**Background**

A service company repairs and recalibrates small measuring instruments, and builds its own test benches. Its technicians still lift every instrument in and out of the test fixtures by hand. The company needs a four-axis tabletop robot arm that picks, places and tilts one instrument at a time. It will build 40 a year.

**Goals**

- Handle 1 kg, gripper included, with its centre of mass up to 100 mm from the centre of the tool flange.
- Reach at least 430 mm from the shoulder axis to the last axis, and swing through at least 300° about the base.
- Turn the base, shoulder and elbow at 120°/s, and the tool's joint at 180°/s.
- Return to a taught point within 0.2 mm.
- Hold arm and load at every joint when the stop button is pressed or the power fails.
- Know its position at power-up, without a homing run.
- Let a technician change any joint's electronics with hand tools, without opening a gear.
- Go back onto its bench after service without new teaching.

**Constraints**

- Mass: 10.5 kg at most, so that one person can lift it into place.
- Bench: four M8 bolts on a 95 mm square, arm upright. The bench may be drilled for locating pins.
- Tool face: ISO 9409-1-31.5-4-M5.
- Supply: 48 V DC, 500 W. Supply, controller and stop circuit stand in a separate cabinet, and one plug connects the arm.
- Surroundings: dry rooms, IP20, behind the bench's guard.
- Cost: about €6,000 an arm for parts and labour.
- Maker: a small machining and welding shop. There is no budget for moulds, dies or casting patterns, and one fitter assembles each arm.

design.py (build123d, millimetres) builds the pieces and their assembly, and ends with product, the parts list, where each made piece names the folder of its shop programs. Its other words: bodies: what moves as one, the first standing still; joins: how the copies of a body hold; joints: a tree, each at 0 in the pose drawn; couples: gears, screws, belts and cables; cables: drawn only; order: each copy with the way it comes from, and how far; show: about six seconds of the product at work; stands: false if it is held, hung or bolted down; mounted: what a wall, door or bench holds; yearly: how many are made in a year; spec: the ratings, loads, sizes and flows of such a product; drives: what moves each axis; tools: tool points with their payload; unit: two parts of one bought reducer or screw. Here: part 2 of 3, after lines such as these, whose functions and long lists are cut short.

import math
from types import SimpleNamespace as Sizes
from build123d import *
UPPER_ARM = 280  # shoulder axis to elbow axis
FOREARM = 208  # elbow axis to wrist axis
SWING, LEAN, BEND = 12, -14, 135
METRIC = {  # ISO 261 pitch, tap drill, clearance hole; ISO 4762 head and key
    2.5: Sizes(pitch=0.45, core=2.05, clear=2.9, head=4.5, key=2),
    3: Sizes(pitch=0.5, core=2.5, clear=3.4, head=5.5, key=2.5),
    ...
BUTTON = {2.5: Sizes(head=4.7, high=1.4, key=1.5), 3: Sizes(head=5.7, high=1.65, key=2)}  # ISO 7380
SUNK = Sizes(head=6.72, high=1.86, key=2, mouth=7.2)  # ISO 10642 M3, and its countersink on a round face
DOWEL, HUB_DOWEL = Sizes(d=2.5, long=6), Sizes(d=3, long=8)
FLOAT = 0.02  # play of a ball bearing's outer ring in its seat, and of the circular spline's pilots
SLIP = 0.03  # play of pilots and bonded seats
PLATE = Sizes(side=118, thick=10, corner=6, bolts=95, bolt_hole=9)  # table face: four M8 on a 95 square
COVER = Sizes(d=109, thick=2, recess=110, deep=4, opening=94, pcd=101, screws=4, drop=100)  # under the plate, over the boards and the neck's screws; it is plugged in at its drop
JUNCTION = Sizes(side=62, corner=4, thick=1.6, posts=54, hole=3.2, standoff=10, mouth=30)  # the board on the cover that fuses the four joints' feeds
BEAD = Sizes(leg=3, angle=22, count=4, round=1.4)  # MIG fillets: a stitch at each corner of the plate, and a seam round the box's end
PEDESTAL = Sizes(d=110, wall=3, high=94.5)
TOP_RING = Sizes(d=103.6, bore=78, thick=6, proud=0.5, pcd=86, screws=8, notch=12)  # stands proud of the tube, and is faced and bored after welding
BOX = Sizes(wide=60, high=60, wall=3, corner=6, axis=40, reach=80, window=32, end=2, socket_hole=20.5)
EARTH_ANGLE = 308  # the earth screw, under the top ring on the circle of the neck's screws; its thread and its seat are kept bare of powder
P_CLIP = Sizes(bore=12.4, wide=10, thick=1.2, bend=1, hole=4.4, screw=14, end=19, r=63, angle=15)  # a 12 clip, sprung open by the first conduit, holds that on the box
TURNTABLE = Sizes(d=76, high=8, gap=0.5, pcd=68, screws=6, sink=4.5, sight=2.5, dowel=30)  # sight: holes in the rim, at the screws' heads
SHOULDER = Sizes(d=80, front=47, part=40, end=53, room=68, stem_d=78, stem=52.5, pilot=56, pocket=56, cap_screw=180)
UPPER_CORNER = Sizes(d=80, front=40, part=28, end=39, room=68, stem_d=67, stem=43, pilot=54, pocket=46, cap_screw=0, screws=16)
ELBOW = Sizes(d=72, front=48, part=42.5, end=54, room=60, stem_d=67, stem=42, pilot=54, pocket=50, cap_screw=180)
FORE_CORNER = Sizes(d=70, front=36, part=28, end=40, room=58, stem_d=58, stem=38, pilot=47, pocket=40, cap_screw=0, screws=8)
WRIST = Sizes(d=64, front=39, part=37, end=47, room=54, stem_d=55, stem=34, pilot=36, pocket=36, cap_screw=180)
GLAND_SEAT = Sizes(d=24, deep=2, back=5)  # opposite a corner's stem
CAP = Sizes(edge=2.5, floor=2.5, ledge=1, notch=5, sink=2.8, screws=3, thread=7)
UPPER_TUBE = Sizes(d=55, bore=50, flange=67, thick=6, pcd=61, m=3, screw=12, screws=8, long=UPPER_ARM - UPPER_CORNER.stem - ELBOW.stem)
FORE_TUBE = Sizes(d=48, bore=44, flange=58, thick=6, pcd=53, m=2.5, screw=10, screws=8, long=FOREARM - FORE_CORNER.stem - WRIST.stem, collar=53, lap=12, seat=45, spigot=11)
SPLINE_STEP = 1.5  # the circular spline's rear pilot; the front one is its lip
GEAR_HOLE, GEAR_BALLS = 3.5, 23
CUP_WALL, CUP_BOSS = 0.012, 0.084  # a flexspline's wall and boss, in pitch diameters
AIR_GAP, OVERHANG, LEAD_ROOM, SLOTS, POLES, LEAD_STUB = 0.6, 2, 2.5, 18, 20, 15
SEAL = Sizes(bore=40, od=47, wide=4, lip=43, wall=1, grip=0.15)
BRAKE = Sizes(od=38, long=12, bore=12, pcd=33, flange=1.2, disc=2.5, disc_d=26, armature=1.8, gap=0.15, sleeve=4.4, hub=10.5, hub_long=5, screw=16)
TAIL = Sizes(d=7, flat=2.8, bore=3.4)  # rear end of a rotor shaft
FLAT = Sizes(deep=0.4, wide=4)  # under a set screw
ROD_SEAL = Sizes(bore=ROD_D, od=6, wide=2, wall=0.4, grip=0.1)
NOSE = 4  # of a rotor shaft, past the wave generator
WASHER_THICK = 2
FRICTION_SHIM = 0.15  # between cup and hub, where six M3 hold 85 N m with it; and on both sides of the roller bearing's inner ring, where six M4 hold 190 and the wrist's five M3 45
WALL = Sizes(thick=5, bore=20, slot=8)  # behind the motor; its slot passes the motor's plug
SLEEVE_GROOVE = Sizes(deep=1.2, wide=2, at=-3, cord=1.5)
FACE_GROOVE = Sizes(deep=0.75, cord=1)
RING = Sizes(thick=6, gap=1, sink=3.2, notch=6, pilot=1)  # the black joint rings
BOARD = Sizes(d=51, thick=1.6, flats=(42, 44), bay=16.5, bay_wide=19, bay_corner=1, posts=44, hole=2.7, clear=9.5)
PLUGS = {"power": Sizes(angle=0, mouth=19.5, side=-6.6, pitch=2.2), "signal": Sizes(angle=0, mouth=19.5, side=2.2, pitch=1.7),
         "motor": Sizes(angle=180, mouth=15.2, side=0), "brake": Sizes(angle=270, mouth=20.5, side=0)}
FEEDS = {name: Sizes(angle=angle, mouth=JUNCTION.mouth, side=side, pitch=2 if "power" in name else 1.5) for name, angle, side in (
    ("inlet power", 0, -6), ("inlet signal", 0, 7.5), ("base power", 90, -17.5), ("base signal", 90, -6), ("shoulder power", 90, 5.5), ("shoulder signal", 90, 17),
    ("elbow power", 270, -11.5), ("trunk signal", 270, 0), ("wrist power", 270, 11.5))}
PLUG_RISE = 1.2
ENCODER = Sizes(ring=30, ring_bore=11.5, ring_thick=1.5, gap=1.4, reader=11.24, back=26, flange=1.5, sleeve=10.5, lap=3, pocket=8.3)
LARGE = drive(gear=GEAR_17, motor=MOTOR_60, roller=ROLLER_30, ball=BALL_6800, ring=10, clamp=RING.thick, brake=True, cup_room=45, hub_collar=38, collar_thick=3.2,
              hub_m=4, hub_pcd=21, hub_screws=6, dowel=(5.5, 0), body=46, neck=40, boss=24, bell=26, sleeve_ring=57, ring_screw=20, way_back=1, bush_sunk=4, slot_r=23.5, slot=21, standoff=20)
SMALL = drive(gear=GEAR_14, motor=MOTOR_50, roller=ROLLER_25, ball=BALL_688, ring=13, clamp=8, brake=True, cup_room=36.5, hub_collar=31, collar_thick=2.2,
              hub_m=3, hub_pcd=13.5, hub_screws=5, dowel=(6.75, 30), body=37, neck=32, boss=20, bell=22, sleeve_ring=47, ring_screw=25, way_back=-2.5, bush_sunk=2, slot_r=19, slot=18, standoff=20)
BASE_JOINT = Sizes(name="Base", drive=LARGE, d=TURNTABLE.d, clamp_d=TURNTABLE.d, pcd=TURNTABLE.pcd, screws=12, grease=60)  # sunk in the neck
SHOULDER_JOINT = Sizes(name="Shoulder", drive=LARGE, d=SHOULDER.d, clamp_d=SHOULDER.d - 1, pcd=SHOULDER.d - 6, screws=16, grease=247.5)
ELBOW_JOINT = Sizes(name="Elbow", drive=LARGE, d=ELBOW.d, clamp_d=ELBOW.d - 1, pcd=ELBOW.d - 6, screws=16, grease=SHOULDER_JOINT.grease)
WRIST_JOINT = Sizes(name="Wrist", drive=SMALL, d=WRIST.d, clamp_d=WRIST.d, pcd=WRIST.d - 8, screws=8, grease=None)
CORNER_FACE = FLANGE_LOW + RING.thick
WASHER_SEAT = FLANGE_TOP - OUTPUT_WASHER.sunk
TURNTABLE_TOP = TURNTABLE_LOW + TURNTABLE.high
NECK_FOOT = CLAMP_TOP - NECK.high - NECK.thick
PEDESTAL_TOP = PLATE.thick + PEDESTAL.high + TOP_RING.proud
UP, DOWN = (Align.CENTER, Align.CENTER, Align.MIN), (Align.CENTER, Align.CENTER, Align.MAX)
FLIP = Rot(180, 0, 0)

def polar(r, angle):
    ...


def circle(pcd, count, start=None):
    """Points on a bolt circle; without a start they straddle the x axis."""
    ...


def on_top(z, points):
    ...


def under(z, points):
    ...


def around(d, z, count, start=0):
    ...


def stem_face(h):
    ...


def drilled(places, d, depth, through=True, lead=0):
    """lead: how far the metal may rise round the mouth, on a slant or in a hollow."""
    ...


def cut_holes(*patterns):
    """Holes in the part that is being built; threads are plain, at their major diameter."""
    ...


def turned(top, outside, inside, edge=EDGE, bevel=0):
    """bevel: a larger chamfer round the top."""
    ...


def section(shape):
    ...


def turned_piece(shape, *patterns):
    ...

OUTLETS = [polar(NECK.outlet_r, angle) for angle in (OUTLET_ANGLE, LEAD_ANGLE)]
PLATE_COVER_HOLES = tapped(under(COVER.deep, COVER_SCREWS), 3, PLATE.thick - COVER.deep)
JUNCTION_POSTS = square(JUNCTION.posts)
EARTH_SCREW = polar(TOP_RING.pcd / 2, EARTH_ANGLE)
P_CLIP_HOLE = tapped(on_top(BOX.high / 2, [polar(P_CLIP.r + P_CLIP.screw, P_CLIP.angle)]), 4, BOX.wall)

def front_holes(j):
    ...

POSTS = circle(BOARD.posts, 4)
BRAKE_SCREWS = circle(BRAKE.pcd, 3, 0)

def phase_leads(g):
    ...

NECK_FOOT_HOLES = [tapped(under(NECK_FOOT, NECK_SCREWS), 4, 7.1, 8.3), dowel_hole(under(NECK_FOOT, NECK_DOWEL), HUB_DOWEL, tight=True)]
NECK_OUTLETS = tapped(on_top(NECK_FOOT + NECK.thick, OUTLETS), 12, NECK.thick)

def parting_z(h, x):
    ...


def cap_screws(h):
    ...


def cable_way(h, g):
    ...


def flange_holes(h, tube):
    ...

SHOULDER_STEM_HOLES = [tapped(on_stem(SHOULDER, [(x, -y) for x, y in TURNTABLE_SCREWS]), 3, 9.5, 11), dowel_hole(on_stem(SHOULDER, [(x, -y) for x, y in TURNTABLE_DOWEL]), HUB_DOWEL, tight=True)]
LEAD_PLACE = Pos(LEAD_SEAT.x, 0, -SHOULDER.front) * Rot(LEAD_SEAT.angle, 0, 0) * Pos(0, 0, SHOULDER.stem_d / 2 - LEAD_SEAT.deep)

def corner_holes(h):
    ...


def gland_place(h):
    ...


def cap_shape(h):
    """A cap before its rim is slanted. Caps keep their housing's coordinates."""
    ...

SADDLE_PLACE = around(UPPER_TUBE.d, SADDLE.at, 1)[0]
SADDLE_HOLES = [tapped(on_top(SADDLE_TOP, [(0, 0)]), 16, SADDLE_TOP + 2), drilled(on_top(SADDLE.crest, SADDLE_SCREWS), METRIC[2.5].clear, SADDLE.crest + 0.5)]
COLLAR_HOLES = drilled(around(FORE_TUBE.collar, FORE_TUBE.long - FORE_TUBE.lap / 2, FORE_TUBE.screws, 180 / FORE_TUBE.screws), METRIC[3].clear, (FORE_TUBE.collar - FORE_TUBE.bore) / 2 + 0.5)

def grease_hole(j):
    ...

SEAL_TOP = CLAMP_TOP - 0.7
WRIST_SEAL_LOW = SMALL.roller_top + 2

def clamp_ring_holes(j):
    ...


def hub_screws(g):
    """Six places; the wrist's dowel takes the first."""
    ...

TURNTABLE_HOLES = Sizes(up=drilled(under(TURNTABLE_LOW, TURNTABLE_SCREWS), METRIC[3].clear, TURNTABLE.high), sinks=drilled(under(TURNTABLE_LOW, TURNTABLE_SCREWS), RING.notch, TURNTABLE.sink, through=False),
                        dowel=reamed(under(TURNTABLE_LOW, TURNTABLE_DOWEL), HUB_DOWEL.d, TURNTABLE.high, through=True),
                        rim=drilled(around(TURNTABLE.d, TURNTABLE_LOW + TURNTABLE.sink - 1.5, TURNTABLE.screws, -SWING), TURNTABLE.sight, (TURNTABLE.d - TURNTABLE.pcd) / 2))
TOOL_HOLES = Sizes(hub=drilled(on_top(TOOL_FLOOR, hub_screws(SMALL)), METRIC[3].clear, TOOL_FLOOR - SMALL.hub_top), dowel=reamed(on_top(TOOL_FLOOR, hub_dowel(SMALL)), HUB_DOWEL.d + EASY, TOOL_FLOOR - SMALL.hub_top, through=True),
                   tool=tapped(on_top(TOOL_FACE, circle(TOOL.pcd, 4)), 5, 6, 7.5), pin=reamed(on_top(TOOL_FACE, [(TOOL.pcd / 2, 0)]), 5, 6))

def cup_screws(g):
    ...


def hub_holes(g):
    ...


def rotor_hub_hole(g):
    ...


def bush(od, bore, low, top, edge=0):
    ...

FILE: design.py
def make_circular_spline(gear):
    """In all three parts of the set, z = 0 is this ring's seat toward the cup. The fine teeth are drawn as smooth faces."""
    pilot = gear.pilot - FLOAT
    shape = turned(gear.wide, [(pilot, gear.wide - SPLINE_STEP), (gear.od, 0), (pilot, -gear.lip)], [(round(1.002 * gear.pitch_d, 2), -gear.lip)], edge=0.2)
    return turned_piece(shape, drilled(on_top(gear.wide, circle(gear.pcd, gear.screws, 0)), GEAR_HOLE, gear.wide))


def make_flexspline(gear):
    r, t, low, boss = 0.4965 * gear.pitch_d, CUP_WALL * gear.pitch_d, -gear.cup, gear.boss / 2
    with BuildPart() as cup:
        with BuildSketch(Plane.XZ):
            with BuildLine():
                Polyline((0, low), (boss, low), (boss, low + t / 2), (r - 4 * t, low + t / 2), (r - t / 2, low + 4 * t), (r - t / 2, -t), (r, 0), (r, gear.wide), (r - 1.5 * t, gear.wide),
                         (r - 1.5 * t, low + 4.5 * t), (r - 4.5 * t, low + 1.5 * t), (boss, low + 1.5 * t), (boss, low + CUP_BOSS * gear.pitch_d), (0, low + CUP_BOSS * gear.pitch_d), close=True)
            make_face()
        revolve(axis=Axis.Z)
        Hole(gear.bore / 2)
        with PolarLocations(gear.boss_pcd / 2, 6):
            Hole(GEAR_HOLE / 2)
    return cup.part


def cam_screws(gear):
    return [around(gear.hub, gear.wide + gear.proud / 2, 1, angle)[0] for angle in (0, -90)]


def make_wave_generator(gear):
    """The cam in its thin ball bearing; the ellipse, a few tenths, isn't drawn."""
    ball, track = 0.07 * gear.pitch_d, 0.41 * gear.pitch_d
    with BuildPart() as cam:
        Cylinder(0.475 * gear.pitch_d, gear.wide - 0.3, align=UP)
        with BuildSketch(Plane.XY.offset(gear.wide)):  # the gap between the races
            Circle(track + 0.4 * ball)
            Circle(track - 0.4 * ball, mode=Mode.SUBTRACT)
        extrude(amount=-gear.wide / 2, mode=Mode.SUBTRACT)
        with Locations((0, 0, gear.wide / 2)):
            with PolarLocations(track, GEAR_BALLS):
                Sphere(ball / 2)
        Cylinder(gear.hub / 2, gear.wide + gear.proud, align=UP)
        Hole(gear.shaft / 2)
        cut_holes(drilled(cam_screws(gear), 3, gear.hub / 2))
    return cam.part


def make_stator_stack(motor):
    with BuildPart() as stack:
        with BuildSketch():
            Circle(motor.od / 2)
            Circle(motor.gap_d / 2, mode=Mode.SUBTRACT)
            with PolarLocations(motor.gap_d / 2, SLOTS):
                Rectangle(2.4, 1.2, mode=Mode.SUBTRACT)
        extrude(amount=motor.stack)
    return stack.part


def make_windings(motor):
    outer, inner = motor.od / 2 - motor.rim, motor.gap_d / 2 + 1.3
    with BuildPart() as windings:
        with Locations((0, 0, -motor.head), (0, 0, motor.stack)):
            Cylinder(outer, motor.head, align=UP)
            Cylinder(inner, motor.head, align=UP, mode=Mode.SUBTRACT)
        ends = windings.edges().filter_by(GeomType.CIRCLE).group_by(Axis.Z)
        chamfer(ends[0] + ends[-1], 0.3 * motor.head)
        with Locations((0, 0, -motor.head), (0, 0, motor.stack + motor.head)):
            with PolarLocations((outer + inner) / 2, SLOTS):  # between the coils
                Box(outer - inner + 2, 0.5 + motor.od / 150, 1.5 * motor.head, mode=Mode.SUBTRACT)
    return windings.part


def make_motor_leads(g):
    """The first millimetres of the three phases."""
    motor = g.motor
    top = motor.stack + motor.head
    with BuildPart() as leads:
        with Locations(*[Rot(0, 0, 180 / SLOTS) * place for place in on_top(top, phase_leads(g))]):
            Cylinder(motor.wire / 2, LEAD_STUB, align=UP)
    return leads.part


def make_rotor(motor):
    with BuildPart() as rotor:
        with BuildSketch(Plane.XY.offset(-OVERHANG)):
            Circle(motor.gap_d / 2 - AIR_GAP)
            Circle(motor.bore / 2, mode=Mode.SUBTRACT)
            with PolarLocations(motor.gap_d / 2 - AIR_GAP, POLES):  # between the magnets
                Rectangle(1.1 * ((motor.gap_d - motor.bore) / 2 - AIR_GAP), 0.5, mode=Mode.SUBTRACT)
        extrude(amount=motor.stack + 2 * OVERHANG)
    return rotor.part


def make_roller_ring(bearing, inner):
    """The row of crossed rollers is drawn as a ridge on the inner ring."""
    p, v, mid = bearing.pitch_d / 2, 0.707 * bearing.roller, bearing.wide / 2
    if inner:
        edge, track = bearing.bore / 2, [(p - 0.25, 0), (p - 0.25, mid - v), (p, mid - v), (p + v, mid), (p, mid + v), (p - 0.25, mid + v), (p - 0.25, bearing.wide)]
    else:
        edge, track = bearing.od / 2, [(p + 0.25, 0), (p + 0.25, mid - v), (p + 0.25 + v, mid), (p + 0.25, mid + v), (p + 0.25, bearing.wide)]
    with BuildPart() as ring:
        with BuildSketch(Plane.XZ):
            with BuildLine():
                Polyline((edge, 0), *track, (edge, bearing.wide), close=True)
            make_face()
        revolve(axis=Axis.Z)
        chamfer(ring.edges().filter_by(GeomType.CIRCLE).group_by(SortBy.RADIUS)[0 if inner else -1], 0.05 * bearing.wide)
    return ring.part


def make_ball_ring(bearing, inner):
    """The row of balls is drawn as a ridge on the inner ring; the outer ring takes in the seals."""
    edge, play = (bearing.bore, 0) if inner else (bearing.od, 0.1)
    with BuildPart() as ring:
        with BuildSketch(Plane.XZ):
            with BuildLine():
                race, row = bearing.race / 2 + play, (bearing.wide - bearing.ball) / 2 - play
                Polyline((race, row), (race, 0), (edge / 2, 0), (edge / 2, bearing.wide), (race, bearing.wide), (race, bearing.wide - row))
                ThreePointArc((race, row), (race + bearing.ball / 2, bearing.wide / 2), (race, bearing.wide - row))
            make_face()
        revolve(axis=Axis.Z)
        chamfer(ring.edges().filter_by(GeomType.CIRCLE).filter_by(lambda rim: math.isclose(rim.radius, edge / 2)), 0.3)
    return ring.part


def make_wave_washer(wave):
    """Three waves, at its working height."""
    rise = (wave.high - wave.thick) / 2
    rims = [Edge.make_spline([(*polar(d / 2, angle), rise + polar(rise, 3 * angle)[0]) for angle in range(0, 360, 10)], periodic=True) for d in (wave.bore, wave.od)]
    with BuildPart() as washer:
        extrude(Face.make_surface_from_curves(*rims), amount=wave.thick, dir=(0, 0, 1))
    return washer.part


def make_circlip(clip):
    r = clip.groove / 2
    with BuildPart() as ring:
        with BuildSketch():
            with Locations((0, 0.2 * clip.back)):
                Circle(r + 0.8 * clip.back)
            with Locations((0, -0.6 * r)):
                Rectangle(clip.gap + 4.8, r + clip.lug, align=(Align.CENTER, Align.MAX))
            Circle(r + clip.lug, mode=Mode.INTERSECT)
            Circle(r, mode=Mode.SUBTRACT)
            Rectangle(clip.gap, r + 2 * clip.lug, align=(Align.CENTER, Align.MAX), mode=Mode.SUBTRACT)
            with Locations(*[(side * (clip.gap / 2 + 1.2), 1.6 - r - clip.lug) for side in (-1, 1)]):
                Circle(0.6, mode=Mode.SUBTRACT)
        extrude(amount=clip.thick)
    return ring.part


def make_lip_seal(size):
    """Its lip points down, to the grease."""
    r, rim, wall, back = size.bore / 2, size.od / 2, size.wall, 0.7 * size.wide
    with BuildPart() as seal:
        with BuildSketch(Plane.XZ):
            with BuildLine():
                Polyline((rim, 0), (rim, size.wide), (r + wall, size.wide), (r - size.grip, size.wide - back), (r + 0.6 * wall, 0.15 * size.wide), (r + 1.7 * wall, back), (rim - wall, back), (rim - wall, 0), close=True)
            make_face()
        revolve(axis=Axis.Z)
    return seal.part


def make_o_ring(bore, cord):
    with BuildPart() as ring:
        Torus((bore + cord) / 2, cord / 2)
    return ring.part


def make_brake_body():
    with BuildPart() as body:
        Cylinder(BRAKE.od / 2, BRAKE.flange, align=UP)
        with Locations((0, 0, BRAKE.long)):
            Cylinder(BRAKE.od / 2, BRAKE.long - BRAKE.flange - BRAKE.disc - BRAKE.armature - BRAKE.gap, align=DOWN)
        with Locations(*BRAKE_SCREWS):
            Cylinder(BRAKE.sleeve / 2, BRAKE.long, align=UP)
            Hole(1.35)
        Hole(BRAKE.bore / 2)
    return body.part


def make_brake_armature():
    with BuildPart() as plate:
        with BuildSketch(Plane.XY.offset(BRAKE.flange + BRAKE.disc + BRAKE.gap)):  # drawn in by the coil: the brake is released
            Circle(BRAKE.od / 2 - 0.5)
            Circle(BRAKE.bore / 2, mode=Mode.SUBTRACT)
            with Locations(*BRAKE_SCREWS):
                Circle(BRAKE.sleeve / 2 + 0.1, mode=Mode.SUBTRACT)
        extrude(amount=BRAKE.armature)
    return plate.part


def make_brake_disc():
    with BuildPart() as disc:
        with Locations((0, 0, BRAKE.flange + BRAKE.gap / 2)):
            Cylinder(BRAKE.disc_d / 2, BRAKE.disc, align=UP)
            Cylinder(BRAKE.hub / 2, BRAKE.hub_long, align=UP)
        with BuildSketch():  # driven by the flat on the shaft's tail
            Circle((TAIL.d + SLIP) / 2)
            with Locations((TAIL.flat + SLIP, 0)):
                Rectangle(TAIL.d, TAIL.d, align=(Align.MIN, Align.CENTER), mode=Mode.SUBTRACT)
        extrude(amount=BRAKE.long, mode=Mode.SUBTRACT)
    return disc.part


def hexagon(across, z):
    with BuildSketch(Plane.XY.offset(z)) as sketch:
        RegularPolygon(across / 2, 6, major_radius=False, rotation=30)
    return sketch.sketch


def make_standoff(high):
    with BuildPart() as post:
        extrude(hexagon(5, 0), high)
        Cylinder(1.25, WALL.thick, align=DOWN)
        cut_holes(drilled([Pos(0, 0, high)], 2.5, 5))
    return post.part


def make_junction_post():
    with BuildPart() as post:
        extrude(hexagon(5.5, 0), JUNCTION.standoff)
        Hole(1.5)
    return post.part


def make_socket_screw(m, long):
    with BuildPart() as screw:
        Cylinder(METRIC[m].head / 2, m, align=UP)
        chamfer(screw.edges().sort_by(Axis.Z)[-1], 0.09 * m)
        Cylinder(m / 2, long, align=DOWN)
        chamfer(screw.edges().sort_by(Axis.Z)[0], 0.12 * m)
        extrude(hexagon(METRIC[m].key, m), -0.55 * m, mode=Mode.SUBTRACT)
    return screw.part


def make_button_screw(m, long):
    head = BUTTON[m]
    with BuildPart() as screw:
        with BuildSketch(Plane.XZ):
            with BuildLine():
                Polyline((0.4 * m, head.high), (0, head.high), (0, -long), (0.38 * m, -long), (m / 2, 0.12 * m - long), (m / 2, 0), (head.head / 2, 0), (head.head / 2, 0.25))
                RadiusArc((head.head / 2, 0.25), (0.4 * m, head.high), -0.6 * head.head)
            make_face()
        revolve(axis=Axis.Z)
        extrude(hexagon(head.key, head.high), -0.35 * m, mode=Mode.SUBTRACT)
    return screw.part


def make_sunk_screw(long):
    with BuildPart() as screw:
        Cone(1.5, SUNK.head / 2, SUNK.high, align=DOWN)
        Cylinder(1.5, long, align=DOWN)
        extrude(hexagon(SUNK.key, 0), -1.3, mode=Mode.SUBTRACT)
    return screw.part


SET_SCREW = 4


def make_set_screw():
    with BuildPart() as screw:
        Cylinder(1.5, SET_SCREW, align=DOWN)
        chamfer(screw.edges().sort_by(Axis.Z)[0], 0.35)
        extrude(hexagon(1.5, 0), -1.5, mode=Mode.SUBTRACT)
    return screw.part


def make_dowel(dowel):
    with BuildPart() as pin:
        Cylinder(dowel.d / 2, dowel.long, align=UP)
        chamfer(pin.edges().filter_by(GeomType.CIRCLE), 0.1 * dowel.d)
    return pin.part


FITTING = Sizes(m=16, thread=6, across=19, body=4.5, nut=10, high=19, bore=10, mouth=13.4, socket=9)  # for 13 mm corrugated conduit
MAIN, WIRE, SIGNAL, LEAD, TRUNK, CONDUIT = 1.5, 1.25, 1, 5, 5.5, 12.5  # cores of 0.5 mm2 from the socket, 0.34 to a joint and 0.2 for signals; six in a lead, eight in the trunk
GRIP = Sizes(long=8, squeeze=0.1)  # a slit rubber insert, which the fitting's nut closes on the cable
GLAND = Sizes(m=12, thread=6, across=14, body=4.6, high=19, neck=11.6, seal=9.1, cable=6.5, sleeve=25)  # sleeve: the seal runs on as a bend protector
OUTLET = Sizes(d=16.5, bore=9.5, rise=3, bend=12, wall=2.25, socket=9)
# An elbow doesn't turn to be fitted. Its hollow stud is captive in its foot, and is tightened with a hexagon key from under the flange; the stud's head then clamps the foot
STUD = Sizes(head=14, seat=1.4, high=1.4, key=7, play=0.2)


def make_conduit_fitting():
    with BuildPart() as fitting:
        Cylinder(FITTING.m / 2, FITTING.thread, align=DOWN)
        extrude(hexagon(FITTING.across, 0), FITTING.body)
        Cylinder(0.47 * FITTING.across, FITTING.high, align=UP)
        fillet(fitting.edges().sort_by(Axis.Z)[-1], 0.1 * FITTING.across)
        extrude(hexagon(FITTING.across, FITTING.body + 1.2), FITTING.nut)
        Hole(FITTING.bore / 2)
        cut_holes(drilled([Pos(0, 0, FITTING.high)], FITTING.mouth, FITTING.socket))
    return fitting.part


def make_conduit_grip():
    return bush(FITTING.bore, LEAD - GRIP.squeeze, 0, GRIP.long, 0.3)


def gland_hexagon(z, high):
    with BuildPart() as nut:
        with Locations((0, 0, z)):
            Cylinder(0.578 * GLAND.across, high, align=UP)
        chamfer(nut.faces().sort_by(Axis.Z)[-1].edges(), 0.05 * GLAND.across)
        with BuildSketch(Plane.XY.offset(z)):
            RegularPolygon(GLAND.across / 2, 6, major_radius=False)
        extrude(amount=high, mode=Mode.INTERSECT)
    return nut.part


def make_gland_body():
    r, top = GLAND.m / 2, 0.66 * GLAND.high
    with BuildPart() as body:
        add(gland_hexagon(0, GLAND.body))
        with BuildSketch(Plane.XZ):
            Polygon((0, -GLAND.thread), (r - 0.7, -GLAND.thread), (r, 0.7 - GLAND.thread), (r, 0.5), (GLAND.neck / 2, 0.5), (GLAND.neck / 2, top), (0, top), align=None)
        revolve(axis=Axis.Z)
        Hole(GLAND.cable / 2 + 0.4)
        cut_holes(drilled([Pos(0, 0, top)], GLAND.seal, top - GLAND.body))
    return body.part


def make_gland_seal():
    r, rim, root, tip = (LEAD - GRIP.squeeze) / 2, GLAND.seal / 2 - 0.05, GLAND.cable / 2 + 0.6, GLAND.high + GLAND.sleeve
    with BuildPart() as seal:
        with BuildSketch(Plane.XZ):
            Polygon((r, GLAND.body), (rim, GLAND.body), (rim, 0.7 * GLAND.high), (root, 0.93 * GLAND.high), (r + 0.5, tip), (r, tip), align=None)
        revolve(axis=Axis.Z)
    return seal.part


def make_gland_nut():
    low, mouth, r, top = GLAND.body + 1, GLAND.cable / 2 + 0.7, 0.48 * GLAND.across, GLAND.high
    with BuildPart() as nut:
        add(gland_hexagon(low, 0.64 * top - low))
        with BuildSketch(Plane.XZ):
            with BuildLine():
                Polyline((mouth + 0.5, top), (0, top), (0, low), (r, low), (r, 0.7 * top))
                RadiusArc((r, 0.7 * top), (mouth + 0.5, top), -0.42 * GLAND.across)
            make_face()
        revolve(axis=Axis.Z)
        with BuildSketch(Plane.XZ):  # the thread, then the cone that squeezes the seal
            Polygon((0, low), (GLAND.neck / 2 + 0.05, low), (GLAND.neck / 2 + 0.05, 0.67 * top), (GLAND.seal / 2, 0.7 * top + 0.1), (mouth, 0.93 * top), (mouth, top), (0, top), align=None)
        revolve(axis=Axis.Z, mode=Mode.SUBTRACT)
    return nut.part


OUTLET_MOUTH = Pos(OUTLET.bend + OUTLET.socket, 0, OUTLET.rise + OUTLET.bend) * Rot(0, 90, 0)


def make_elbow(m):
    """m: the thread in its mouth."""
    with BuildPart() as elbow:
        with BuildSketch(Plane.XY.offset(OUTLET.rise)):
            Circle(OUTLET.d / 2)
            Circle(OUTLET.bore / 2, mode=Mode.SUBTRACT)
        revolve(axis=Axis((OUTLET.bend, 0, OUTLET.rise), (0, 1, 0)), revolution_arc=90)
        Cylinder(OUTLET.d / 2, OUTLET.rise, align=UP)
        with Locations(OUTLET_MOUTH):
            Cylinder(m / 2 + OUTLET.wall, OUTLET.socket, align=DOWN)
        with Locations((0, 0, STUD.seat)):
            Cylinder((GLAND.m + STUD.play) / 2, STUD.seat, align=DOWN, mode=Mode.SUBTRACT)
            Cylinder((STUD.head + STUD.play) / 2, STUD.high + STUD.play / 2, align=UP, mode=Mode.SUBTRACT)
        cut_holes(drilled([Pos(0, 0, OUTLET.rise)], OUTLET.bore, OUTLET.rise), drilled([OUTLET_MOUTH], OUTLET.bore, OUTLET.socket), drilled([OUTLET_MOUTH], m, FITTING.thread + 1))
    return elbow.part


def make_elbow_stud():
    with BuildPart() as stud:
        with Locations((0, 0, STUD.seat)):
            Cylinder(GLAND.m / 2, STUD.seat + GLAND.thread, align=DOWN)
            Cylinder(STUD.head / 2, STUD.high, align=UP)
        chamfer(stud.edges().sort_by(Axis.Z)[0], 0.7)
        extrude(hexagon(STUD.key, -GLAND.thread), GLAND.thread + OUTLET.rise, mode=Mode.SUBTRACT)
    return stud.part


P_CLIP_AXIS = P_CLIP.bore / 2 + P_CLIP.thick


def make_p_clip():
    """The conduit runs along y; the screw has drawn the two legs together."""
    rise = 2 * P_CLIP.thick + P_CLIP.bend  # the middle of the upper leg's bend
    heel = math.sqrt((P_CLIP_AXIS + P_CLIP.bend)**2 - (P_CLIP_AXIS - rise)**2)
    with BuildPart() as clip:
        with BuildSketch(Plane.XZ):
            with Locations((0, P_CLIP_AXIS)):
                Circle(P_CLIP_AXIS)
            Rectangle(P_CLIP.end, 2 * P_CLIP.thick, align=Align.MIN)
            Polygon((0, 0), (heel, 0), (heel, rise), (0, P_CLIP_AXIS), align=None)
            with Locations((heel, rise)):
                Circle(P_CLIP.bend, mode=Mode.SUBTRACT)
            with Locations((0, P_CLIP_AXIS)):
                Circle(P_CLIP.bore / 2, mode=Mode.SUBTRACT)
        extrude(amount=P_CLIP.wide / 2, both=True)
        fillet(clip.edges().filter_by(Axis.Z).group_by(Axis.X)[-1], 0.4 * P_CLIP.wide)
        with Locations((P_CLIP.screw, 0)):
            Hole(P_CLIP.hole / 2)
    return clip.part


TERMINAL = Sizes(d=8, hole=4.3, thick=0.75, neck=7, barrel=3.3, barrel_long=4.8, sleeve=4.3, sleeve_long=10)  # DIN 46237, 4-1
LOCK_WASHER = Sizes(d=8, hole=4.3, thick=0.5, teeth=11, slit=0.4, deep=1)  # DIN 6798 A, drawn pressed flat


def make_ring_terminal():
    with BuildPart() as terminal:
        with BuildSketch():
            Circle(TERMINAL.d / 2)
            Rectangle(TERMINAL.neck - 0.2, 0.85 * TERMINAL.barrel, align=(Align.MIN, Align.CENTER))
            Circle(TERMINAL.hole / 2, mode=Mode.SUBTRACT)
        extrude(amount=TERMINAL.thick)
        with BuildSketch(Plane.YZ.offset(TERMINAL.neck - 0.8)):
            with Locations((0, TERMINAL.barrel / 2)):
                Circle(TERMINAL.barrel / 2)
                Circle(TERMINAL.barrel / 2 - TERMINAL.thick, mode=Mode.SUBTRACT)
        extrude(amount=TERMINAL.barrel_long)
    return terminal.part


def make_terminal_sleeve():
    with BuildPart() as sleeve:
        with BuildSketch(Plane.YZ.offset(TERMINAL.neck)):
            with Locations((0, TERMINAL.barrel / 2)):
                Circle(TERMINAL.sleeve / 2)
                Circle((TERMINAL.barrel + SLIP) / 2, mode=Mode.SUBTRACT)
        extrude(amount=TERMINAL.sleeve_long)
    return sleeve.part


def make_lock_washer():
    with BuildPart() as washer:
        with BuildSketch():
            Circle(LOCK_WASHER.d / 2)
            Circle(LOCK_WASHER.hole / 2, mode=Mode.SUBTRACT)
            with PolarLocations(LOCK_WASHER.d / 2, LOCK_WASHER.teeth):
                Rectangle(2 * LOCK_WASHER.deep, LOCK_WASHER.slit, mode=Mode.SUBTRACT)
        extrude(amount=LOCK_WASHER.thick)
    return washer.part


SOCKET = Sizes(thread=20, front=13, flange=24, flange_thick=2.5, back=8.5, inside=17, pins=7, pin_circle=11, pin=1.5, cup=5, nut=23, nut_thick=2)  # GX20
SOCKET_PINS = circle(SOCKET.pin_circle, SOCKET.pins, 270) + [(0, 0)]  # the first, opposite the key, is the earth


def make_socket_shell():
    with BuildPart() as shell:
        revolve(section(turned(SOCKET.front, [(SOCKET.thread, 0), (SOCKET.flange, -SOCKET.flange_thick), (SOCKET.thread, -SOCKET.back)], [(SOCKET.inside, -SOCKET.back)], edge=0)), axis=Axis.Z)
        chamfer(shell.faces().sort_by(Axis.Z)[-1].outer_wire().edges(), 0.4)
        with Locations((0, SOCKET.inside / 2, 0)):  # for the plug's key
            Box(2.2, 1.2, SOCKET.front, align=UP, mode=Mode.SUBTRACT)
    return shell.part


def make_socket_insert():
    return turned_piece(turned(1, [(SOCKET.inside - 0.06, -SOCKET.back)], [(0, -SOCKET.back)], edge=0), drilled(on_top(1, SOCKET_PINS), SOCKET.pin + 0.06, SOCKET.back + 1))


def make_socket_pins():
    with BuildPart() as pins:
        with Locations(*on_top(SOCKET.front - 2, SOCKET_PINS)):
            Cylinder(SOCKET.pin / 2, SOCKET.front - 2 + SOCKET.back + SOCKET.cup, align=DOWN)
        chamfer(pins.faces().group_by(Axis.Z)[-1].edges(), 0.2 * SOCKET.pin)
        cut_holes(drilled(under(-SOCKET.back - SOCKET.cup, SOCKET_PINS), 0.64 * SOCKET.pin, SOCKET.cup - 0.5))  # solder cups
    return pins.part


def make_socket_nut():
    with BuildPart() as nut:
        with BuildSketch(Plane.XY.offset(BOX.end)):
            RegularPolygon(SOCKET.nut / 2, 6, major_radius=False)
            Circle(SOCKET.thread / 2 + 0.04, mode=Mode.SUBTRACT)
        extrude(amount=SOCKET.nut_thick)
    return nut.part


# ================================================================ where each housing stands
def link_frame(h, centre, front, stem):
    return Rot(0, 0, SWING) * Plane(centre + front * h.front, x_dir=stem, z_dir=front).location


ACROSS = Vector(0, 1, 0)
ALONG_UPPER, ALONG_FORE = (Vector(-math.sin(math.radians(a)), 0, math.cos(math.radians(a))) for a in (LEAN, LEAN + BEND))
NECK_AT = Pos(0, 0, PEDESTAL_TOP - NECK_FOOT)
SHOULDER_CENTRE = Vector(0, 0, NECK_AT.position.Z + TURNTABLE_TOP + SHOULDER.stem)
UPPER_CENTRE = SHOULDER_CENTRE + ACROSS * (SHOULDER.front + CORNER_FACE + UPPER_CORNER.front)
ELBOW_CENTRE = UPPER_CENTRE + ALONG_UPPER * UPPER_ARM
FORE_CENTRE = ELBOW_CENTRE - ACROSS * (ELBOW.front + CORNER_FACE + FORE_CORNER.front)
SHOULDER_AT = link_frame(SHOULDER, SHOULDER_CENTRE, ACROSS, (0, 0, -1))
UPPER_CORNER_AT = link_frame(UPPER_CORNER, UPPER_CENTRE, -ACROSS, ALONG_UPPER)
ELBOW_AT = link_frame(ELBOW, ELBOW_CENTRE, -ACROSS, -ALONG_UPPER)
FORE_CORNER_AT = link_frame(FORE_CORNER, FORE_CENTRE, ACROSS, ALONG_FORE)
WRIST_AT = link_frame(WRIST, FORE_CENTRE + ALONG_FORE * FOREARM, ACROSS, -ALONG_FORE)
UPPER_TUBE_AT = UPPER_CORNER_AT * stem_face(UPPER_CORNER)
FORE_TUBE_AT = FORE_CORNER_AT * stem_face(FORE_CORNER)
SADDLE_AT = UPPER_TUBE_AT * SADDLE_PLACE
# Each output, in its drive's coordinates but turned with the link that it carries.
BASE_OUT = SHOULDER_AT * stem_face(SHOULDER) * FLIP * Pos(0, 0, -TURNTABLE_TOP)
SHOULDER_OUT = UPPER_CORNER_AT * FLIP * Pos(0, 0, -CORNER_FACE)
ELBOW_OUT = FORE_CORNER_AT * FLIP * Pos(0, 0, -CORNER_FACE)
SOCKET_AT = Pos(BOX.reach, 0, BOX.axis) * Rot(0, 90, 0)
JUNCTION_AT = Pos(0, 0, COVER.deep + JUNCTION.standoff)
OUTLET_SWIVEL, LEAD_SWIVEL = -55, 15
OUTLET_AT, LEAD_ELBOW_AT = (NECK_AT * place * Rot(0, 0, swivel) for place, swivel in zip(NECK_OUTLETS.places, (OUTLET_SWIVEL, LEAD_SWIVEL)))
GLANDS = Sizes(base=LEAD_ELBOW_AT * OUTLET_MOUTH, shoulder=SHOULDER_AT * LEAD_PLACE)
P_CLIP_AT = Rot(0, 0, P_CLIP.angle) * Pos(P_CLIP.r, 0, BOX.axis + BOX.high / 2)
EARTH_AT = Pos(*EARTH_SCREW, PEDESTAL_TOP - TOP_RING.thick) * Rot(0, 0, EARTH_ANGLE + 90) * FLIP
TERMINAL_AT = EARTH_AT * Pos(0, 0, LOCK_WASHER.thick)
FITTINGS = Sizes(base=OUTLET_AT * OUTLET_MOUTH, upper=UPPER_CORNER_AT * gland_place(UPPER_CORNER), saddle=SADDLE_AT * SADDLE_HOLES[0].places[0], fore=FORE_CORNER_AT * gland_place(FORE_CORNER))

# ================================================================ the copies, in the order in which they go together
PLACES, JOINS = {}, []
BODIES = {name: [] for name in ("base", "shoulder", "upper arm", "forearm", "tool", "base rotor", "shoulder rotor", "elbow rotor", "wrist rotor")}


def put(piece, body, *places):
    """Notes where copies of a piece lie and what they move with, and gives their names."""
    known = PLACES.setdefault(piece, [])
    names = [f"{piece}-{len(known) + k + 1}" for k in range(len(places))]
    known += places
    BODIES[body] += names
    return names


def rounded(vector, digits=4):
    return [round(v, digits) for v in vector]


def point(place):
    return rounded(place.position)


def way(place):
    return rounded(place.z_axis.direction, 6)


def step(names, place, travel):
    """The copies come down the z axis of that place."""
    return {"put": names, "from": way(place), "travel": travel}


def group(name, steps, place, travel):
    return [{"group": name, "steps": steps}, step(["@" + name], place, travel)]


def join(a, b, how):
    JOINS.append([a[0], b[0], how])


def screws(kind, m, long, body, frame, places, rise=0, shaft=0):
    """Screws whose heads bear so far above those places, at the end of a shaft so long; parallel ones go in at one step."""
    seats = [frame * place * Pos(0, 0, rise) for place in places]
    names = put(f"{kind} M{m}x{long}", body, *seats)
    if all(way(seat) == way(seats[0]) for seat in seats):
        return [step(names, seats[0], shaft + long + 2)]
    return [step([name], seat, long + 2) for name, seat in zip(names, seats)]


def dowel_in(holder, body, frame, hole, dowel=DOWEL):
    mouth = frame * hole.places[0]
    pin = put(f"Dowel {dowel.d}x{dowel.long}", body, mouth * Pos(0, 0, -dowel.long / 2))
    join(pin, holder, "press")
    return step(pin, mouth, dowel.long)


def fit_drive(name, j, housing, at, fixed, out, moving):
    """Builds a joint's drive into its housing, which stands at "at"; the output's parts stand at "out"."""
    g, rotor, back = j.drive, name + " rotor", at * FLIP
    size = "Large" if g is LARGE else "Small"
    level = lambda z: at * Pos(0, 0, z)
    gear_at = level(g.spline_front) * FLIP

    # The input: shaft, wave generator, motor flange and rotor. The bearings are pressed on by their inner rings; the front one is bonded in the flange, and the rear one floats on its spring.
    shaft = put(f"{size} rotor shaft", rotor, at)
    cam = put(f"{size} wave generator", rotor, gear_at)
    flange = put(f"{size} motor flange", fixed, at)
    front_ball, rear_ball = (put(f"{size} ball inner ring", rotor, level(z)) + put(f"{size} ball outer ring", fixed, level(z)) for z in (g.ball_front - g.ball.wide, g.stack_back))
    rotor_hub = put(f"{size} rotor hub", rotor, at)
    magnets = put(f"{size} rotor", rotor, level(g.stack_front) * FLIP)
    cam_rise = g.gear.shaft / 2 - FLAT.deep + SET_SCREW - g.gear.hub / 2
    rod_seal = put("Rod seal", rotor, level(g.rod_seal + ROD_SEAL.wide) * FLIP)
    input_steps = [{"put": shaft}, step(rod_seal, at, 6), step(front_ball, back, 50), step(cam, at, 20), step(put("Circlip", rotor, level(g.spline_front)), at, NOSE + 4),
                   *screws("Set screw", 3, SET_SCREW, rotor, gear_at, cam_screws(g.gear), cam_rise),
                   step(put(f"{size} spacer", rotor, level(g.stack_back + g.ball.wide)), back, 45), step(flange, back, 55), step(put(f"{size} wave washer", fixed, level(g.stack_back + g.ball.wide)), back, 35),
                   step(rear_ball, back, 35), step(put(f"{size} shim", rotor, level(g.stack_back - 1)), back, 30),
                   *group(name + " rotor", [{"put": rotor_hub}, step(magnets, at, 20)], back, 45),
                   *screws("Set screw", 3, SET_SCREW, rotor, at, rotor_hub_hole(g).places, -FLAT.deep),
                   step(put(f"{size} face O-ring", fixed, level(g.spline_back - FACE_GROOVE.deep / 2)), at, 12)]
    join(rod_seal, shaft, "press")
    join(front_ball, shaft, "press")
    join(rear_ball, shaft, "press")
    join(front_ball[1:], flange, "glue")
    join(magnets, rotor_hub, "glue")

    # The gear unit: bearing housing, output hub, flexspline, circular spline and the input. Sleeve and flange are centred on the spline's pilots, and sealed there.
    case = put(f"{j.name} bearing housing", fixed, at)
    hub = put(f"{size} output hub", moving, out)
    roller = put(f"{size} roller inner ring", moving, out * Pos(0, 0, g.roller_low)) + put(f"{size} roller outer ring", fixed, level(g.roller_low))
    cup = put(f"{size} flexspline", moving, out * Pos(0, 0, g.spline_front) * FLIP)
    washer = g.cup_end - CUP_BOSS * g.gear.pitch_d - WASHER_THICK
    rod = put("Long encoder rod" if g is LARGE else "Short encoder rod", moving, out * Pos(0, 0, g.rod_end))
    join(rod, hub, "glue")
    low_shim, top_shim = (put(f"{size} bearing shim", moving, out * Pos(0, 0, z)) for z in (g.roller_low - FRICTION_SHIM, g.roller_top))
    gear_steps = [{"put": case}, *group(name + " hub", [{"put": hub}, step(low_shim, at, 20), step(roller, at, 20), step(top_shim, at, 10), dowel_in(hub, moving, out, hub_holes(g).dowel, HUB_DOWEL)], at, 25),
                  step(put(f"{size} friction shim", moving, out * Pos(0, 0, g.cup_end)), back, 35),
                  step(cup, back, 35), step(put(f"{size} cup washer", moving, out * Pos(0, 0, washer)), back, 30), *screws("Gear screw", 3, 12, moving, out, under(washer, cup_screws(g))),
                  step(rod, back, 30), step(put(f"{size} face O-ring", fixed, level(g.front_seal - FACE_GROOVE.deep / 2)), back, 70),
                  step(put(f"{size} circular spline", fixed, gear_at * Rot(0, 0, 180 / g.gear.screws)), back, 65), *group(name + " input", input_steps, back, 70),
                  *screws("Gear screw", 3, 16, fixed, at, under(g.flange_back, circle(g.gear.pcd, g.gear.screws))),
                  step(put(f"{size} sleeve O-ring", fixed, level(SLEEVE_GROOVE.at - SLEEVE_GROOVE.wide / 2)), back, 90)]
    if j.grease:
        gear_steps += screws("Grease plug", 3, SET_SCREW, fixed, at, grease_hole(j).places, -0.3)

    # Into the housing from the front: stator, gear unit and clamp ring
    stator = [put(f"{size} {part}", fixed, level(g.stack_front) * Rot(180, 0, -180 / SLOTS))[0] for part in ("stator stack", "windings", "motor leads")]
    join(stator, housing, "glue")
    clamp = put(f"{j.name} clamp ring" if g is LARGE else "Wrist collar", fixed, at)
    seal = put("Lip seal", fixed, level(SEAL_TOP - SEAL.wide if g is LARGE else WRIST_SEAL_LOW))
    join(seal, clamp, "press")
    steps = [step(stator, at, 90), dowel_in(housing, fixed, at, front_holes(j)[1]), *group(name + " gear unit", gear_steps, at, 110),
             step(put(f"{size} clamp shim", fixed, level(g.roller_top)), at, 12),
             *group(name + " clamp", [{"put": clamp}, step(seal, back if g is LARGE else at, 10)], at, 15),
             *screws("Screw", 3, g.ring_screw, fixed, at, clamp_ring_holes(j)[0].places, -RING.sink)]

    # From the back: brake, encoder magnets and board. The magnets are set to their gap with a gauge, in a weak retaining compound that lets a puller draw them off.
    posts = [at * place * Rot(0, 0, -45 - 90 * k) for k, place in enumerate(under(g.wall_back, POSTS))]
    steps.append(step(put(f"Standoff {g.standoff}", fixed, *posts), back, 45))
    if g.brake:
        brake = [put(f"Brake {part}", body, level(g.wall_back) * FLIP)[0] for part, body in (("body", fixed), ("armature", fixed), ("disc", rotor))]
        steps += [step(brake, back, 45), *screws("Screw", 2.5, BRAKE.screw, fixed, at, under(g.wall_back - BRAKE.long, BRAKE_SCREWS))]
    encoder_hub = put("Encoder hub", rotor, level(g.shaft_end))
    track = put("Rotor encoder ring", rotor, level(g.board + ENCODER.gap))
    holder, magnet = (put(piece, moving, out * Pos(0, 0, g.magnet)) for piece in ("Magnet holder", "Output encoder magnet"))
    for pair in ((encoder_hub, shaft), (track, encoder_hub), (magnet, holder), (holder, rod)):
        join(*pair, "glue")
    steps += [*group(name + " encoder", [{"put": encoder_hub}, step(track, back, 6)], back, 30), *group(name + " magnet", [{"put": holder}, step(magnet, back, 6)], back, 30),
              step(put("Driver board", fixed, level(g.board) * FLIP), back, 25),
              *screws("Button screw", 2.5, 5, fixed, at, under(g.board - BOARD.thick, POSTS))]
    return Sizes(name=name, steps=steps, g=g, at=at, fixed=fixed, moving=moving, motor=[stator[0], magnets[0]], gear=[cam[0], cup[0]])


def fit_output(piece, body, out):
    return [step(put(piece, body, out), out, 20)]

def hub_bolts(body, out):
    return [step(put("Output washer", body, out * Pos(0, 0, WASHER_SEAT)), out, 80), *screws("Gear screw", LARGE.hub_m, 20, body, out, on_top(WASHER_SEAT + WASHER_THICK, hub_screws(LARGE)))]


def fit_corner(piece, flange, h, body, at, out):
    """The output flange is screwed to its corner first; the two then go on to the hub, and are screwed to it through the open back."""
    corner = put(piece, body, at)
    steps = [{"put": corner}, dowel_in(corner, body, at, corner_holes(h)[1]), step(put(flange, body, out), at, 10), *screws("Screw", 3, 8, body, at, corner_holes(h)[0].places, RING.thick - RING.sink)]
    return corner, group(piece.lower(), steps, out, 20) + hub_bolts(body, out)


def flange_screws(h, tube, body, at):
    """They come in from the side, between the tube's two ends, and are tightened with a ball-ended driver that leans out past the other flange."""
    steps = []
    for place, (x, y) in zip(flange_holes(h, tube)[0].places, circle(tube.pcd, tube.screws)):
        seat = at * place * Pos(0, 0, tube.thick)
        moves = [(seat * Pos(*move)).position - seat.position for move in ((0, 0, tube.screw + 2), (x, y, 0))]
        steps.append({"put": put(f"Button screw M{tube.m}x{tube.screw}", body, seat), "path": [rounded(move) for move in moves]})
    return steps


def fit_elbow(name, place):
    return step(put(f"{name} elbow", "base", place) + put(f"{name} stud", "base", place), place, 10)


def fit_fitting(piece, body, place):
    return step(put(piece, body, place) + put("Conduit grip", body, place), place, 10)


def fit_gland(body, place):
    return step([put(f"Gland {part}", body, place)[0] for part in ("body", "seal", "nut")], place, 10)


def fit_bush(housing, h, joint):
    mouth = joint.at * cable_way(h, joint.g).places[0]
    guard = put("Cable bush", joint.fixed, mouth * Pos(0, 0, -joint.g.bush_sunk))
    join(guard, housing, "glue")
    return step(guard, mouth, 25)


def fit_cap(piece, h, body, at):
    steps, seat = [step(put(piece, body, at), at * FLIP, 25)], cap_shape(h).low + CAP.sink
    for x, y in cap_screws(h):
        long = next(n for n in (8, 10, 12, 16, 20) if n > parting_z(h, x) - seat + 3.8)
        steps += screws("Screw", 2.5, long, body, at, under(seat, [(x, y)]))
    return steps


# The pedestal is one weldment; the MIG fillets of its top ring and of the box's root aren't drawn
plate, pedestal = put("Base plate", "base", Pos()), put("Pedestal", "base", Pos(0, 0, PLATE.thick))
top_ring = put("Top ring", "base", Pos(0, 0, PEDESTAL_TOP - TOP_RING.thick))
box, box_end = put("Box", "base", Pos(0, 0, BOX.axis)), put("Box end", "base", SOCKET_AT * Rot(0, 0, 90))
stitches = put("Plate bead", "base", *[Pos(0, 0, PLATE.thick) * Rot(0, 0, (k + 0.5) * 360 / BEAD.count - BEAD.angle / 2) for k in range(BEAD.count)])
seam = put("Box bead", "base", SOCKET_AT * Rot(0, 0, 90))
for pair in ((pedestal, plate), (top_ring, pedestal), (box, pedestal), (box_end, box), (seam, box), *[([stitch], plate) for stitch in stitches]):
    join(*pair, "weld")
socket = [put(f"Socket {part}", "base", SOCKET_AT)[0] for part in ("shell", "insert", "pins")]
join(socket[1:], socket, "crimp")  # its maker fixes the insert in the shell
TO_EARTH = [[0, 0, -TERMINAL.d], [*rounded(polar(-TERMINAL.d, EARTH_ANGLE)), 0], [0, 0, -PEDESTAL_TOP]]
ORDER = [{"put": plate}, step(pedestal, Pos(), 20), step(stitches, Pos(), PEDESTAL.high), step(top_ring, Pos(), 15), step(box, SOCKET_AT, 20), step(box_end, SOCKET_AT, 10), step(seam, SOCKET_AT, 10),
         {"put": socket, "path": [[-BOX.reach, 0, 0], [0, 0, PEDESTAL.high]]}, step(put("Socket nut", "base", SOCKET_AT), SOCKET_AT, 20),
         {"put": put("Lock washer", "base", EARTH_AT), "path": TO_EARTH}, {"put": put("Earth terminal", "base", TERMINAL_AT) + put("Terminal sleeve", "base", TERMINAL_AT), "path": TO_EARTH},
         *screws("Screw", 4, 6, "base", TERMINAL_AT, [Pos()], TERMINAL.thick, shaft=PEDESTAL_TOP)]

# Base and shoulder joints: the turntable is bolted to the base's hub from above, and the shoulder to the turntable from below
neck = put("Neck", "base", NECK_AT)
J1 = fit_drive("base", BASE_JOINT, neck, NECK_AT, "base", BASE_OUT, "shoulder")
shoulder = put("Shoulder housing", "shoulder", SHOULDER_AT)
J2 = fit_drive("shoulder", SHOULDER_JOINT, shoulder, SHOULDER_AT, "shoulder", SHOULDER_OUT, "upper arm")
shoulder_steps = [{"put": shoulder}, *J2.steps, fit_bush(shoulder, SHOULDER, J2), dowel_in(shoulder, "shoulder", SHOULDER_AT, SHOULDER_STEM_HOLES[1], HUB_DOWEL), fit_gland("shoulder", GLANDS.shoulder)]
base_steps = [{"put": neck}, dowel_in(neck, "base", NECK_AT, NECK_FOOT_HOLES[1], HUB_DOWEL), *J1.steps,
              fit_elbow("Outlet", OUTLET_AT), fit_fitting("Conduit fitting", "base", FITTINGS.base), fit_elbow("Lead", LEAD_ELBOW_AT), fit_gland("base", GLANDS.base),
              *fit_output("Turntable ring", "shoulder", BASE_OUT), *hub_bolts("shoulder", BASE_OUT), *group("shoulder joint", shoulder_steps, BASE_OUT, 25),
              *screws("Gear screw", 3, 12, "shoulder", BASE_OUT, TURNTABLE_HOLES.up.places, -TURNTABLE.sink, shaft=TURNTABLE_TOP - LARGE.wall_back)]
ORDER += [*group("base joint", base_steps, NECK_AT, 80), *screws("Screw", 4, 12, "base", NECK_AT, NECK_FOOT_HOLES[0].places, TOP_RING.thick, shaft=PEDESTAL_TOP)]

# Upper arm and elbow joint
upper_corner, corner_steps = fit_corner("Upper corner", "Shoulder output flange", UPPER_CORNER, "upper arm", UPPER_CORNER_AT, SHOULDER_OUT)
elbow = put("Elbow housing", "upper arm", ELBOW_AT)
J3 = fit_drive("elbow", ELBOW_JOINT, elbow, ELBOW_AT, "upper arm", ELBOW_OUT, "forearm")
ORDER += [*corner_steps, dowel_in(upper_corner, "upper arm", UPPER_CORNER_AT, flange_holes(UPPER_CORNER, UPPER_TUBE)[1]),
          step(put("Upper tube", "upper arm", UPPER_TUBE_AT), UPPER_TUBE_AT, 10), *flange_screws(UPPER_CORNER, UPPER_TUBE, "upper arm", UPPER_CORNER_AT),
          *group("elbow joint", [{"put": elbow}, *J3.steps, fit_bush(elbow, ELBOW, J3), dowel_in(elbow, "upper arm", ELBOW_AT, flange_holes(ELBOW, UPPER_TUBE)[1])], UPPER_TUBE_AT, 10),
          *flange_screws(ELBOW, UPPER_TUBE, "upper arm", ELBOW_AT),
          step(put("Saddle", "upper arm", SADDLE_AT), SADDLE_AT, 10), *screws("Button screw", 2.5, 6, "upper arm", SADDLE_AT, SADDLE_HOLES[1].places),
          fit_fitting("Saddle fitting", "upper arm", FITTINGS.saddle), fit_fitting("Conduit fitting", "upper arm", FITTINGS.upper)]

# Forearm and wrist joint
fore_corner, corner_steps = fit_corner("Forearm corner", "Elbow output flange", FORE_CORNER, "forearm", FORE_CORNER_AT, ELBOW_OUT)
wrist = put("Wrist housing", "forearm", WRIST_AT)
J4 = fit_drive("wrist", WRIST_JOINT, wrist, WRIST_AT, "forearm", WRIST_AT, "tool")
wrist_steps = [{"put": wrist}, *J4.steps, fit_bush(wrist, WRIST, J4), *fit_output("Tool flange", "tool", WRIST_AT), *screws("Button screw", SMALL.hub_m, 8, "tool", WRIST_AT, TOOL_HOLES.hub.places)]
ORDER += [*corner_steps, dowel_in(fore_corner, "forearm", FORE_CORNER_AT, flange_holes(FORE_CORNER, FORE_TUBE)[1]),
          step(put("Forearm tube", "forearm", FORE_TUBE_AT), FORE_TUBE_AT, 10), *flange_screws(FORE_CORNER, FORE_TUBE, "forearm", FORE_CORNER_AT),
          *group("wrist joint", wrist_steps, FORE_TUBE_AT, 20), *screws("Countersunk screw", 3, 8, "forearm", FORE_TUBE_AT, COLLAR_HOLES.places, (SUNK.head - SUNK.mouth) / 2),
          fit_fitting("Conduit fitting", "forearm", FITTINGS.fore)]

# The conduit's clip, the caps and the cover go on last, when the cables are in and the boards are plugged in
cover_steps = [{"put": put("Base cover", "base", Pos(0, 0, COVER.deep - COVER.thick))}, step(put("Junction post", "base", *on_top(COVER.deep, JUNCTION_POSTS)), Pos(), 10),
               *screws("Button screw", 3, 6, "base", Pos(), under(COVER.deep, JUNCTION_POSTS), COVER.thick), step(put("Junction board", "base", JUNCTION_AT), Pos(), 10),
               *screws("Button screw", 3, 6, "base", JUNCTION_AT, on_top(JUNCTION.thick, JUNCTION_POSTS))]
ORDER += [step(put("Conduit clip", "base", P_CLIP_AT), P_CLIP_AT * Rot(0, 90, 0), 35), *screws("Screw", 4, 6, "base", Pos(0, 0, BOX.axis), P_CLIP_HOLE.places, 2 * P_CLIP.thick),
          *fit_cap("Shoulder cap", SHOULDER, "shoulder", SHOULDER_AT), *fit_cap("Upper corner cap", UPPER_CORNER, "upper arm", UPPER_CORNER_AT), *fit_cap("Elbow cap", ELBOW, "upper arm", ELBOW_AT),
          *fit_cap("Forearm corner cap", FORE_CORNER, "forearm", FORE_CORNER_AT), *fit_cap("Wrist cap", WRIST, "forearm", WRIST_AT),
          *group("cover", cover_steps, FLIP, COVER.drop), *screws("Button screw", 3, 6, "base", Pos(), PLATE_COVER_HOLES.places, COVER.thick)]
DRIVES = (J1, J2, J3, J4)

# ================================================================ cables
BEND_RADIUS = 3.3  # in diameters
# A joint's six wires, 48 V, 0 V, STOP, CAN high, CAN low and earth: the plug of each, its place in that, in pitches, and its place in the bundle
CORES = {colour: Sizes(d=d, plug=plug, pin=pin, lane=lane) for colour, d, plug, pin, lane in (
    ("red", WIRE, "power", -0.5, 2.9), ("black", WIRE, "power", 0.5, 1.55),
    ("yellow", SIGNAL, "signal", -1.5, 0.3), ("white", SIGNAL, "signal", -0.5, -0.8), ("blue", SIGNAL, "signal", 0.5, -1.9), ("green", SIGNAL, "signal", 1.5, -3))}
INLET = [*[(colour, Sizes(d=MAIN, plug="power", pin=k - 1.5)) for k, colour in enumerate(("red", "red", "black", "black"))], *[item for item in CORES.items() if item[1].plug == "signal"]]
# The service loops: each feed makes about one turn inside the pedestal on its way down to the junction board
LOOP = Sizes(base=35, inlet=42, leads=47.5, step=30, lane=1.6, low=26)
PHASES = {"yellow": 4, "green": 0, "blue": -4}
PAST_FLAT = 24.2  # where leads pass the board's flats
SEATED = FITTING.high - FITTING.socket  # a conduit's end in its fitting
ARM = Rot(0, 0, SWING)


def run(body, frame, *points):
    return [(body, (frame * Pos(*p)).position) for p in points]


def cable(d, colour, corners, radius=None):
    """Straight between its corners, and rounded at each."""
    legs = [b - a for (_, a), (_, b) in zip(corners, corners[1:])]
    room = [leg.length - 0.7 * d if k in (0, len(legs) - 1) else leg.length / 2 for k, leg in enumerate(legs)]
    stations = [(*corners[0], legs[0])]
    for k, (body, corner) in enumerate(corners[1:-1]):
        reach = min((radius or BEND_RADIUS * d) * math.tan(math.radians(legs[k].get_angle(legs[k + 1])) / 2), room[k], room[k + 1])
        stations += [(body, corner - legs[k].normalized() * reach, legs[k]), (body, corner + legs[k + 1].normalized() * reach, legs[k + 1])]
    stations.append((*corners[-1], legs[-1]))
    kept = [now for now, after in zip(stations, stations[1:]) if (after[1] - now[1]).length > 0.2] + stations[-1:]
    return {"d": d, "finish": f"{colour} plastic", "through": [[body, rounded(at, 2), rounded(leg.normalized())] for body, at, leg in kept]}


def spliced(first, *others):
    """The first cable, led on along runs that meet end to end."""
    return first | {"through": first["through"] + [station for other in others for station in other["through"][1:]]}


def to_socket(body, board, plug, r, pin):
    """The last corner, at that radius, and the end in one of a board's sockets."""
    return run(body, board * Rot(0, 0, plug.angle), *[(x, plug.side + pin, BOARD.thick + PLUG_RISE) for x in (r, plug.mouth - 1)])


def to_plug(joint, plug, r=PAST_FLAT, pin=0):
    return to_socket(joint.fixed, joint.at * Pos(0, 0, joint.g.board) * FLIP, PLUGS[plug], r, pin)


def to_feed(name, core, *above):
    """Into the junction board, from those heights beside its socket. Elbow and wrist share the trunk's signal plug."""
    feed = FEEDS.get(f"{name} {core.plug}", FEEDS["trunk signal"])
    r, pin = feed.mouth + 9, core.pin * feed.pitch
    return run("base", Rot(0, 0, feed.angle), *[(r, feed.side + pin - 4, z) for z in above]) + to_socket("base", JUNCTION_AT, feed, r, pin)


def to_bus(joint, core, r=PAST_FLAT):
    return to_plug(joint, core.plug, r, core.pin * PLUGS[core.plug].pitch)


def coil(r, start, end, top, low):
    """Corners of a falling turn round the pedestal's axis, between two angles."""
    count, corner = (end - start) // LOOP.step, r / polar(1, LOOP.step / 2)[0]
    return run("base", Pos(), *[(*polar(corner, start + k * LOOP.step), top + (low - top) * k / count) for k in range(count + 1)])


def bus(joint, corners):
    """The six wires that feed a joint: side by side through its cable way, then past the board's flat to their plugs."""
    corners = corners + run(joint.fixed, joint.at, (PAST_FLAT + 1, 0, joint.g.wires))
    return [cable(core.d, colour, [(body, at + joint.at.y_axis.direction * core.lane) for body, at in corners] + to_bus(joint, core)) for colour, core in CORES.items()]


def joint_leads(joint):
    g, here = joint.g, lambda *points: run(joint.fixed, joint.at, *points)
    tip = g.stack_back - g.motor.head - LEAD_STUB
    leads = [cable(g.motor.wire, colour, here((x, y, tip)) + to_plug(joint, "motor", -x, -side), radius=3.1 * g.motor.wire) for (x, y), (colour, side) in zip(phase_leads(g), PHASES.items())]
    exit_z = g.wall_back - BRAKE.long + 3
    return leads + [cable(SIGNAL, colour, here((side, BRAKE.od / 2, exit_z), (side, PAST_FLAT, exit_z)) + to_plug(joint, "brake", pin=side)) for colour, side in (("red", 0.5), ("black", -0.5)) if g.brake]


def along(body, fitting, *heights):
    return run(body, fitting, *[(0, 0, z) for z in heights])


def from_pin(pin, rise):
    """From one of the socket's solder cups, through the window."""
    return run("base", SOCKET_AT, (*pin, -SOCKET.back - SOCKET.cup), (-rise, pin[1], LOOP.inlet - BOX.reach))


def from_terminal(side):
    return run("base", TERMINAL_AT, *[(TERMINAL.neck + x, side, TERMINAL.barrel / 2) for x in (1, TERMINAL.sleeve_long + 5)])


def inlet_wires():
    """One over the other round their loop. The earth goes to the frame's screw first, and from there to the board."""
    earth, *pins = SOCKET_PINS
    rises = [(k - 3) * LOOP.lane for k in range(len(INLET))]
    starts = [from_pin(pin, rise) for pin, rise in zip(sorted(pins, reverse=True), rises)] + [from_terminal(0.7) + run("base", Pos(), (*polar(LOOP.inlet, 350), 75))]
    wires = [cable(core.d, colour, start + coil(LOOP.inlet, 30, 330, BOX.axis + rise, LOOP.low + 7 + rise) + to_feed("inlet", core, LOOP.low + 5 + rise), radius=LOOP.inlet)
             for (colour, core), start, rise in zip(INLET, starts, rises)]
    return wires + [cable(MAIN, "green", from_pin(earth, 0) + run("base", Pos(), (*polar(LOOP.inlet, 342), 62)) + from_terminal(-0.6)[::-1])]


def base_wire(colour, core):
    plug, (_, corner) = to_bus(J1, core, LOOP.base)[::-1]
    start = [plug, ("base", corner - Vector(0, 0, core.lane))]
    return cable(core.d, colour, start + coil(LOOP.base, 30, 390, 45 - core.lane, LOOP.low + 2 - core.lane) + to_feed("base", core, LOOP.low + 2 - core.lane), radius=LOOP.base)


UPPER_GLAND = -UPPER_CORNER.front - GLAND_SEAT.back
STRIPPED = -16  # a sheath ends so far inside its fitting
OUT_OF_SLEEVE = GLAND.high + GLAND.sleeve
THROUGH_CLIP = P_CLIP_AT * Pos(0, 0, P_CLIP_AXIS) * Rot(-90, 0, 0)
TRUNK_LOOP = run("base", Pos(), (*OUTLETS[0], 68)) + coil(LOOP.leads, 45, 225, 60, LOOP.low + 4) + run("base", Pos(), (*polar(LOOP.leads - 4, 245), LOOP.low - 1))
LEAD_LOOP = run("base", Pos(), (*OUTLETS[1], 76)) + coil(LOOP.leads, 135, 375, 72, 52) + run("base", Pos(), (*polar(LOOP.leads + 2, 50), 36), (*polar(LOOP.leads, 78), LOOP.low))
# The first conduit runs round the pedestal to the upper arm. Its hairpin, at four diameters of the trunk inside, lies still between the fitting and the clip.
# Past the clip 690 mm are free, so that the trunk flexes at 7.5 diameters or more with base and shoulder both at their ends; the slack lies behind the pedestal
FIRST_CONDUIT = spliced(cable(CONDUIT, "black", along("base", FITTINGS.base, SEATED, FITTING.high + 17) + run("base", Pos(), (71, -66, 103), (56, -45, 81)) + along("base", THROUGH_CLIP, -22, 0), radius=80),
                        cable(CONDUIT, "black", along("base", THROUGH_CLIP, 0, 53) + run("base", Pos(), (122, 111, 63), (180, 240, 7), (90, 290, 7)) + run("shoulder", Pos(), (-3, 126, 7))
                              + run("upper arm", Pos(), (-68, 126, 60)) + along("upper arm", FITTINGS.upper, FITTING.high + 14, SEATED), radius=80))
SECOND_CONDUIT = cable(CONDUIT, "black", along("upper arm", FITTINGS.saddle, SEATED, FITTING.high + 39) + run("upper arm", ARM, (130, 0, 334), (235, 0, 355))
                       + run("forearm", ARM, (235, 0, 470), (170, 0, 508)) + along("forearm", FITTINGS.fore, FITTING.high + 16, SEATED), radius=200)
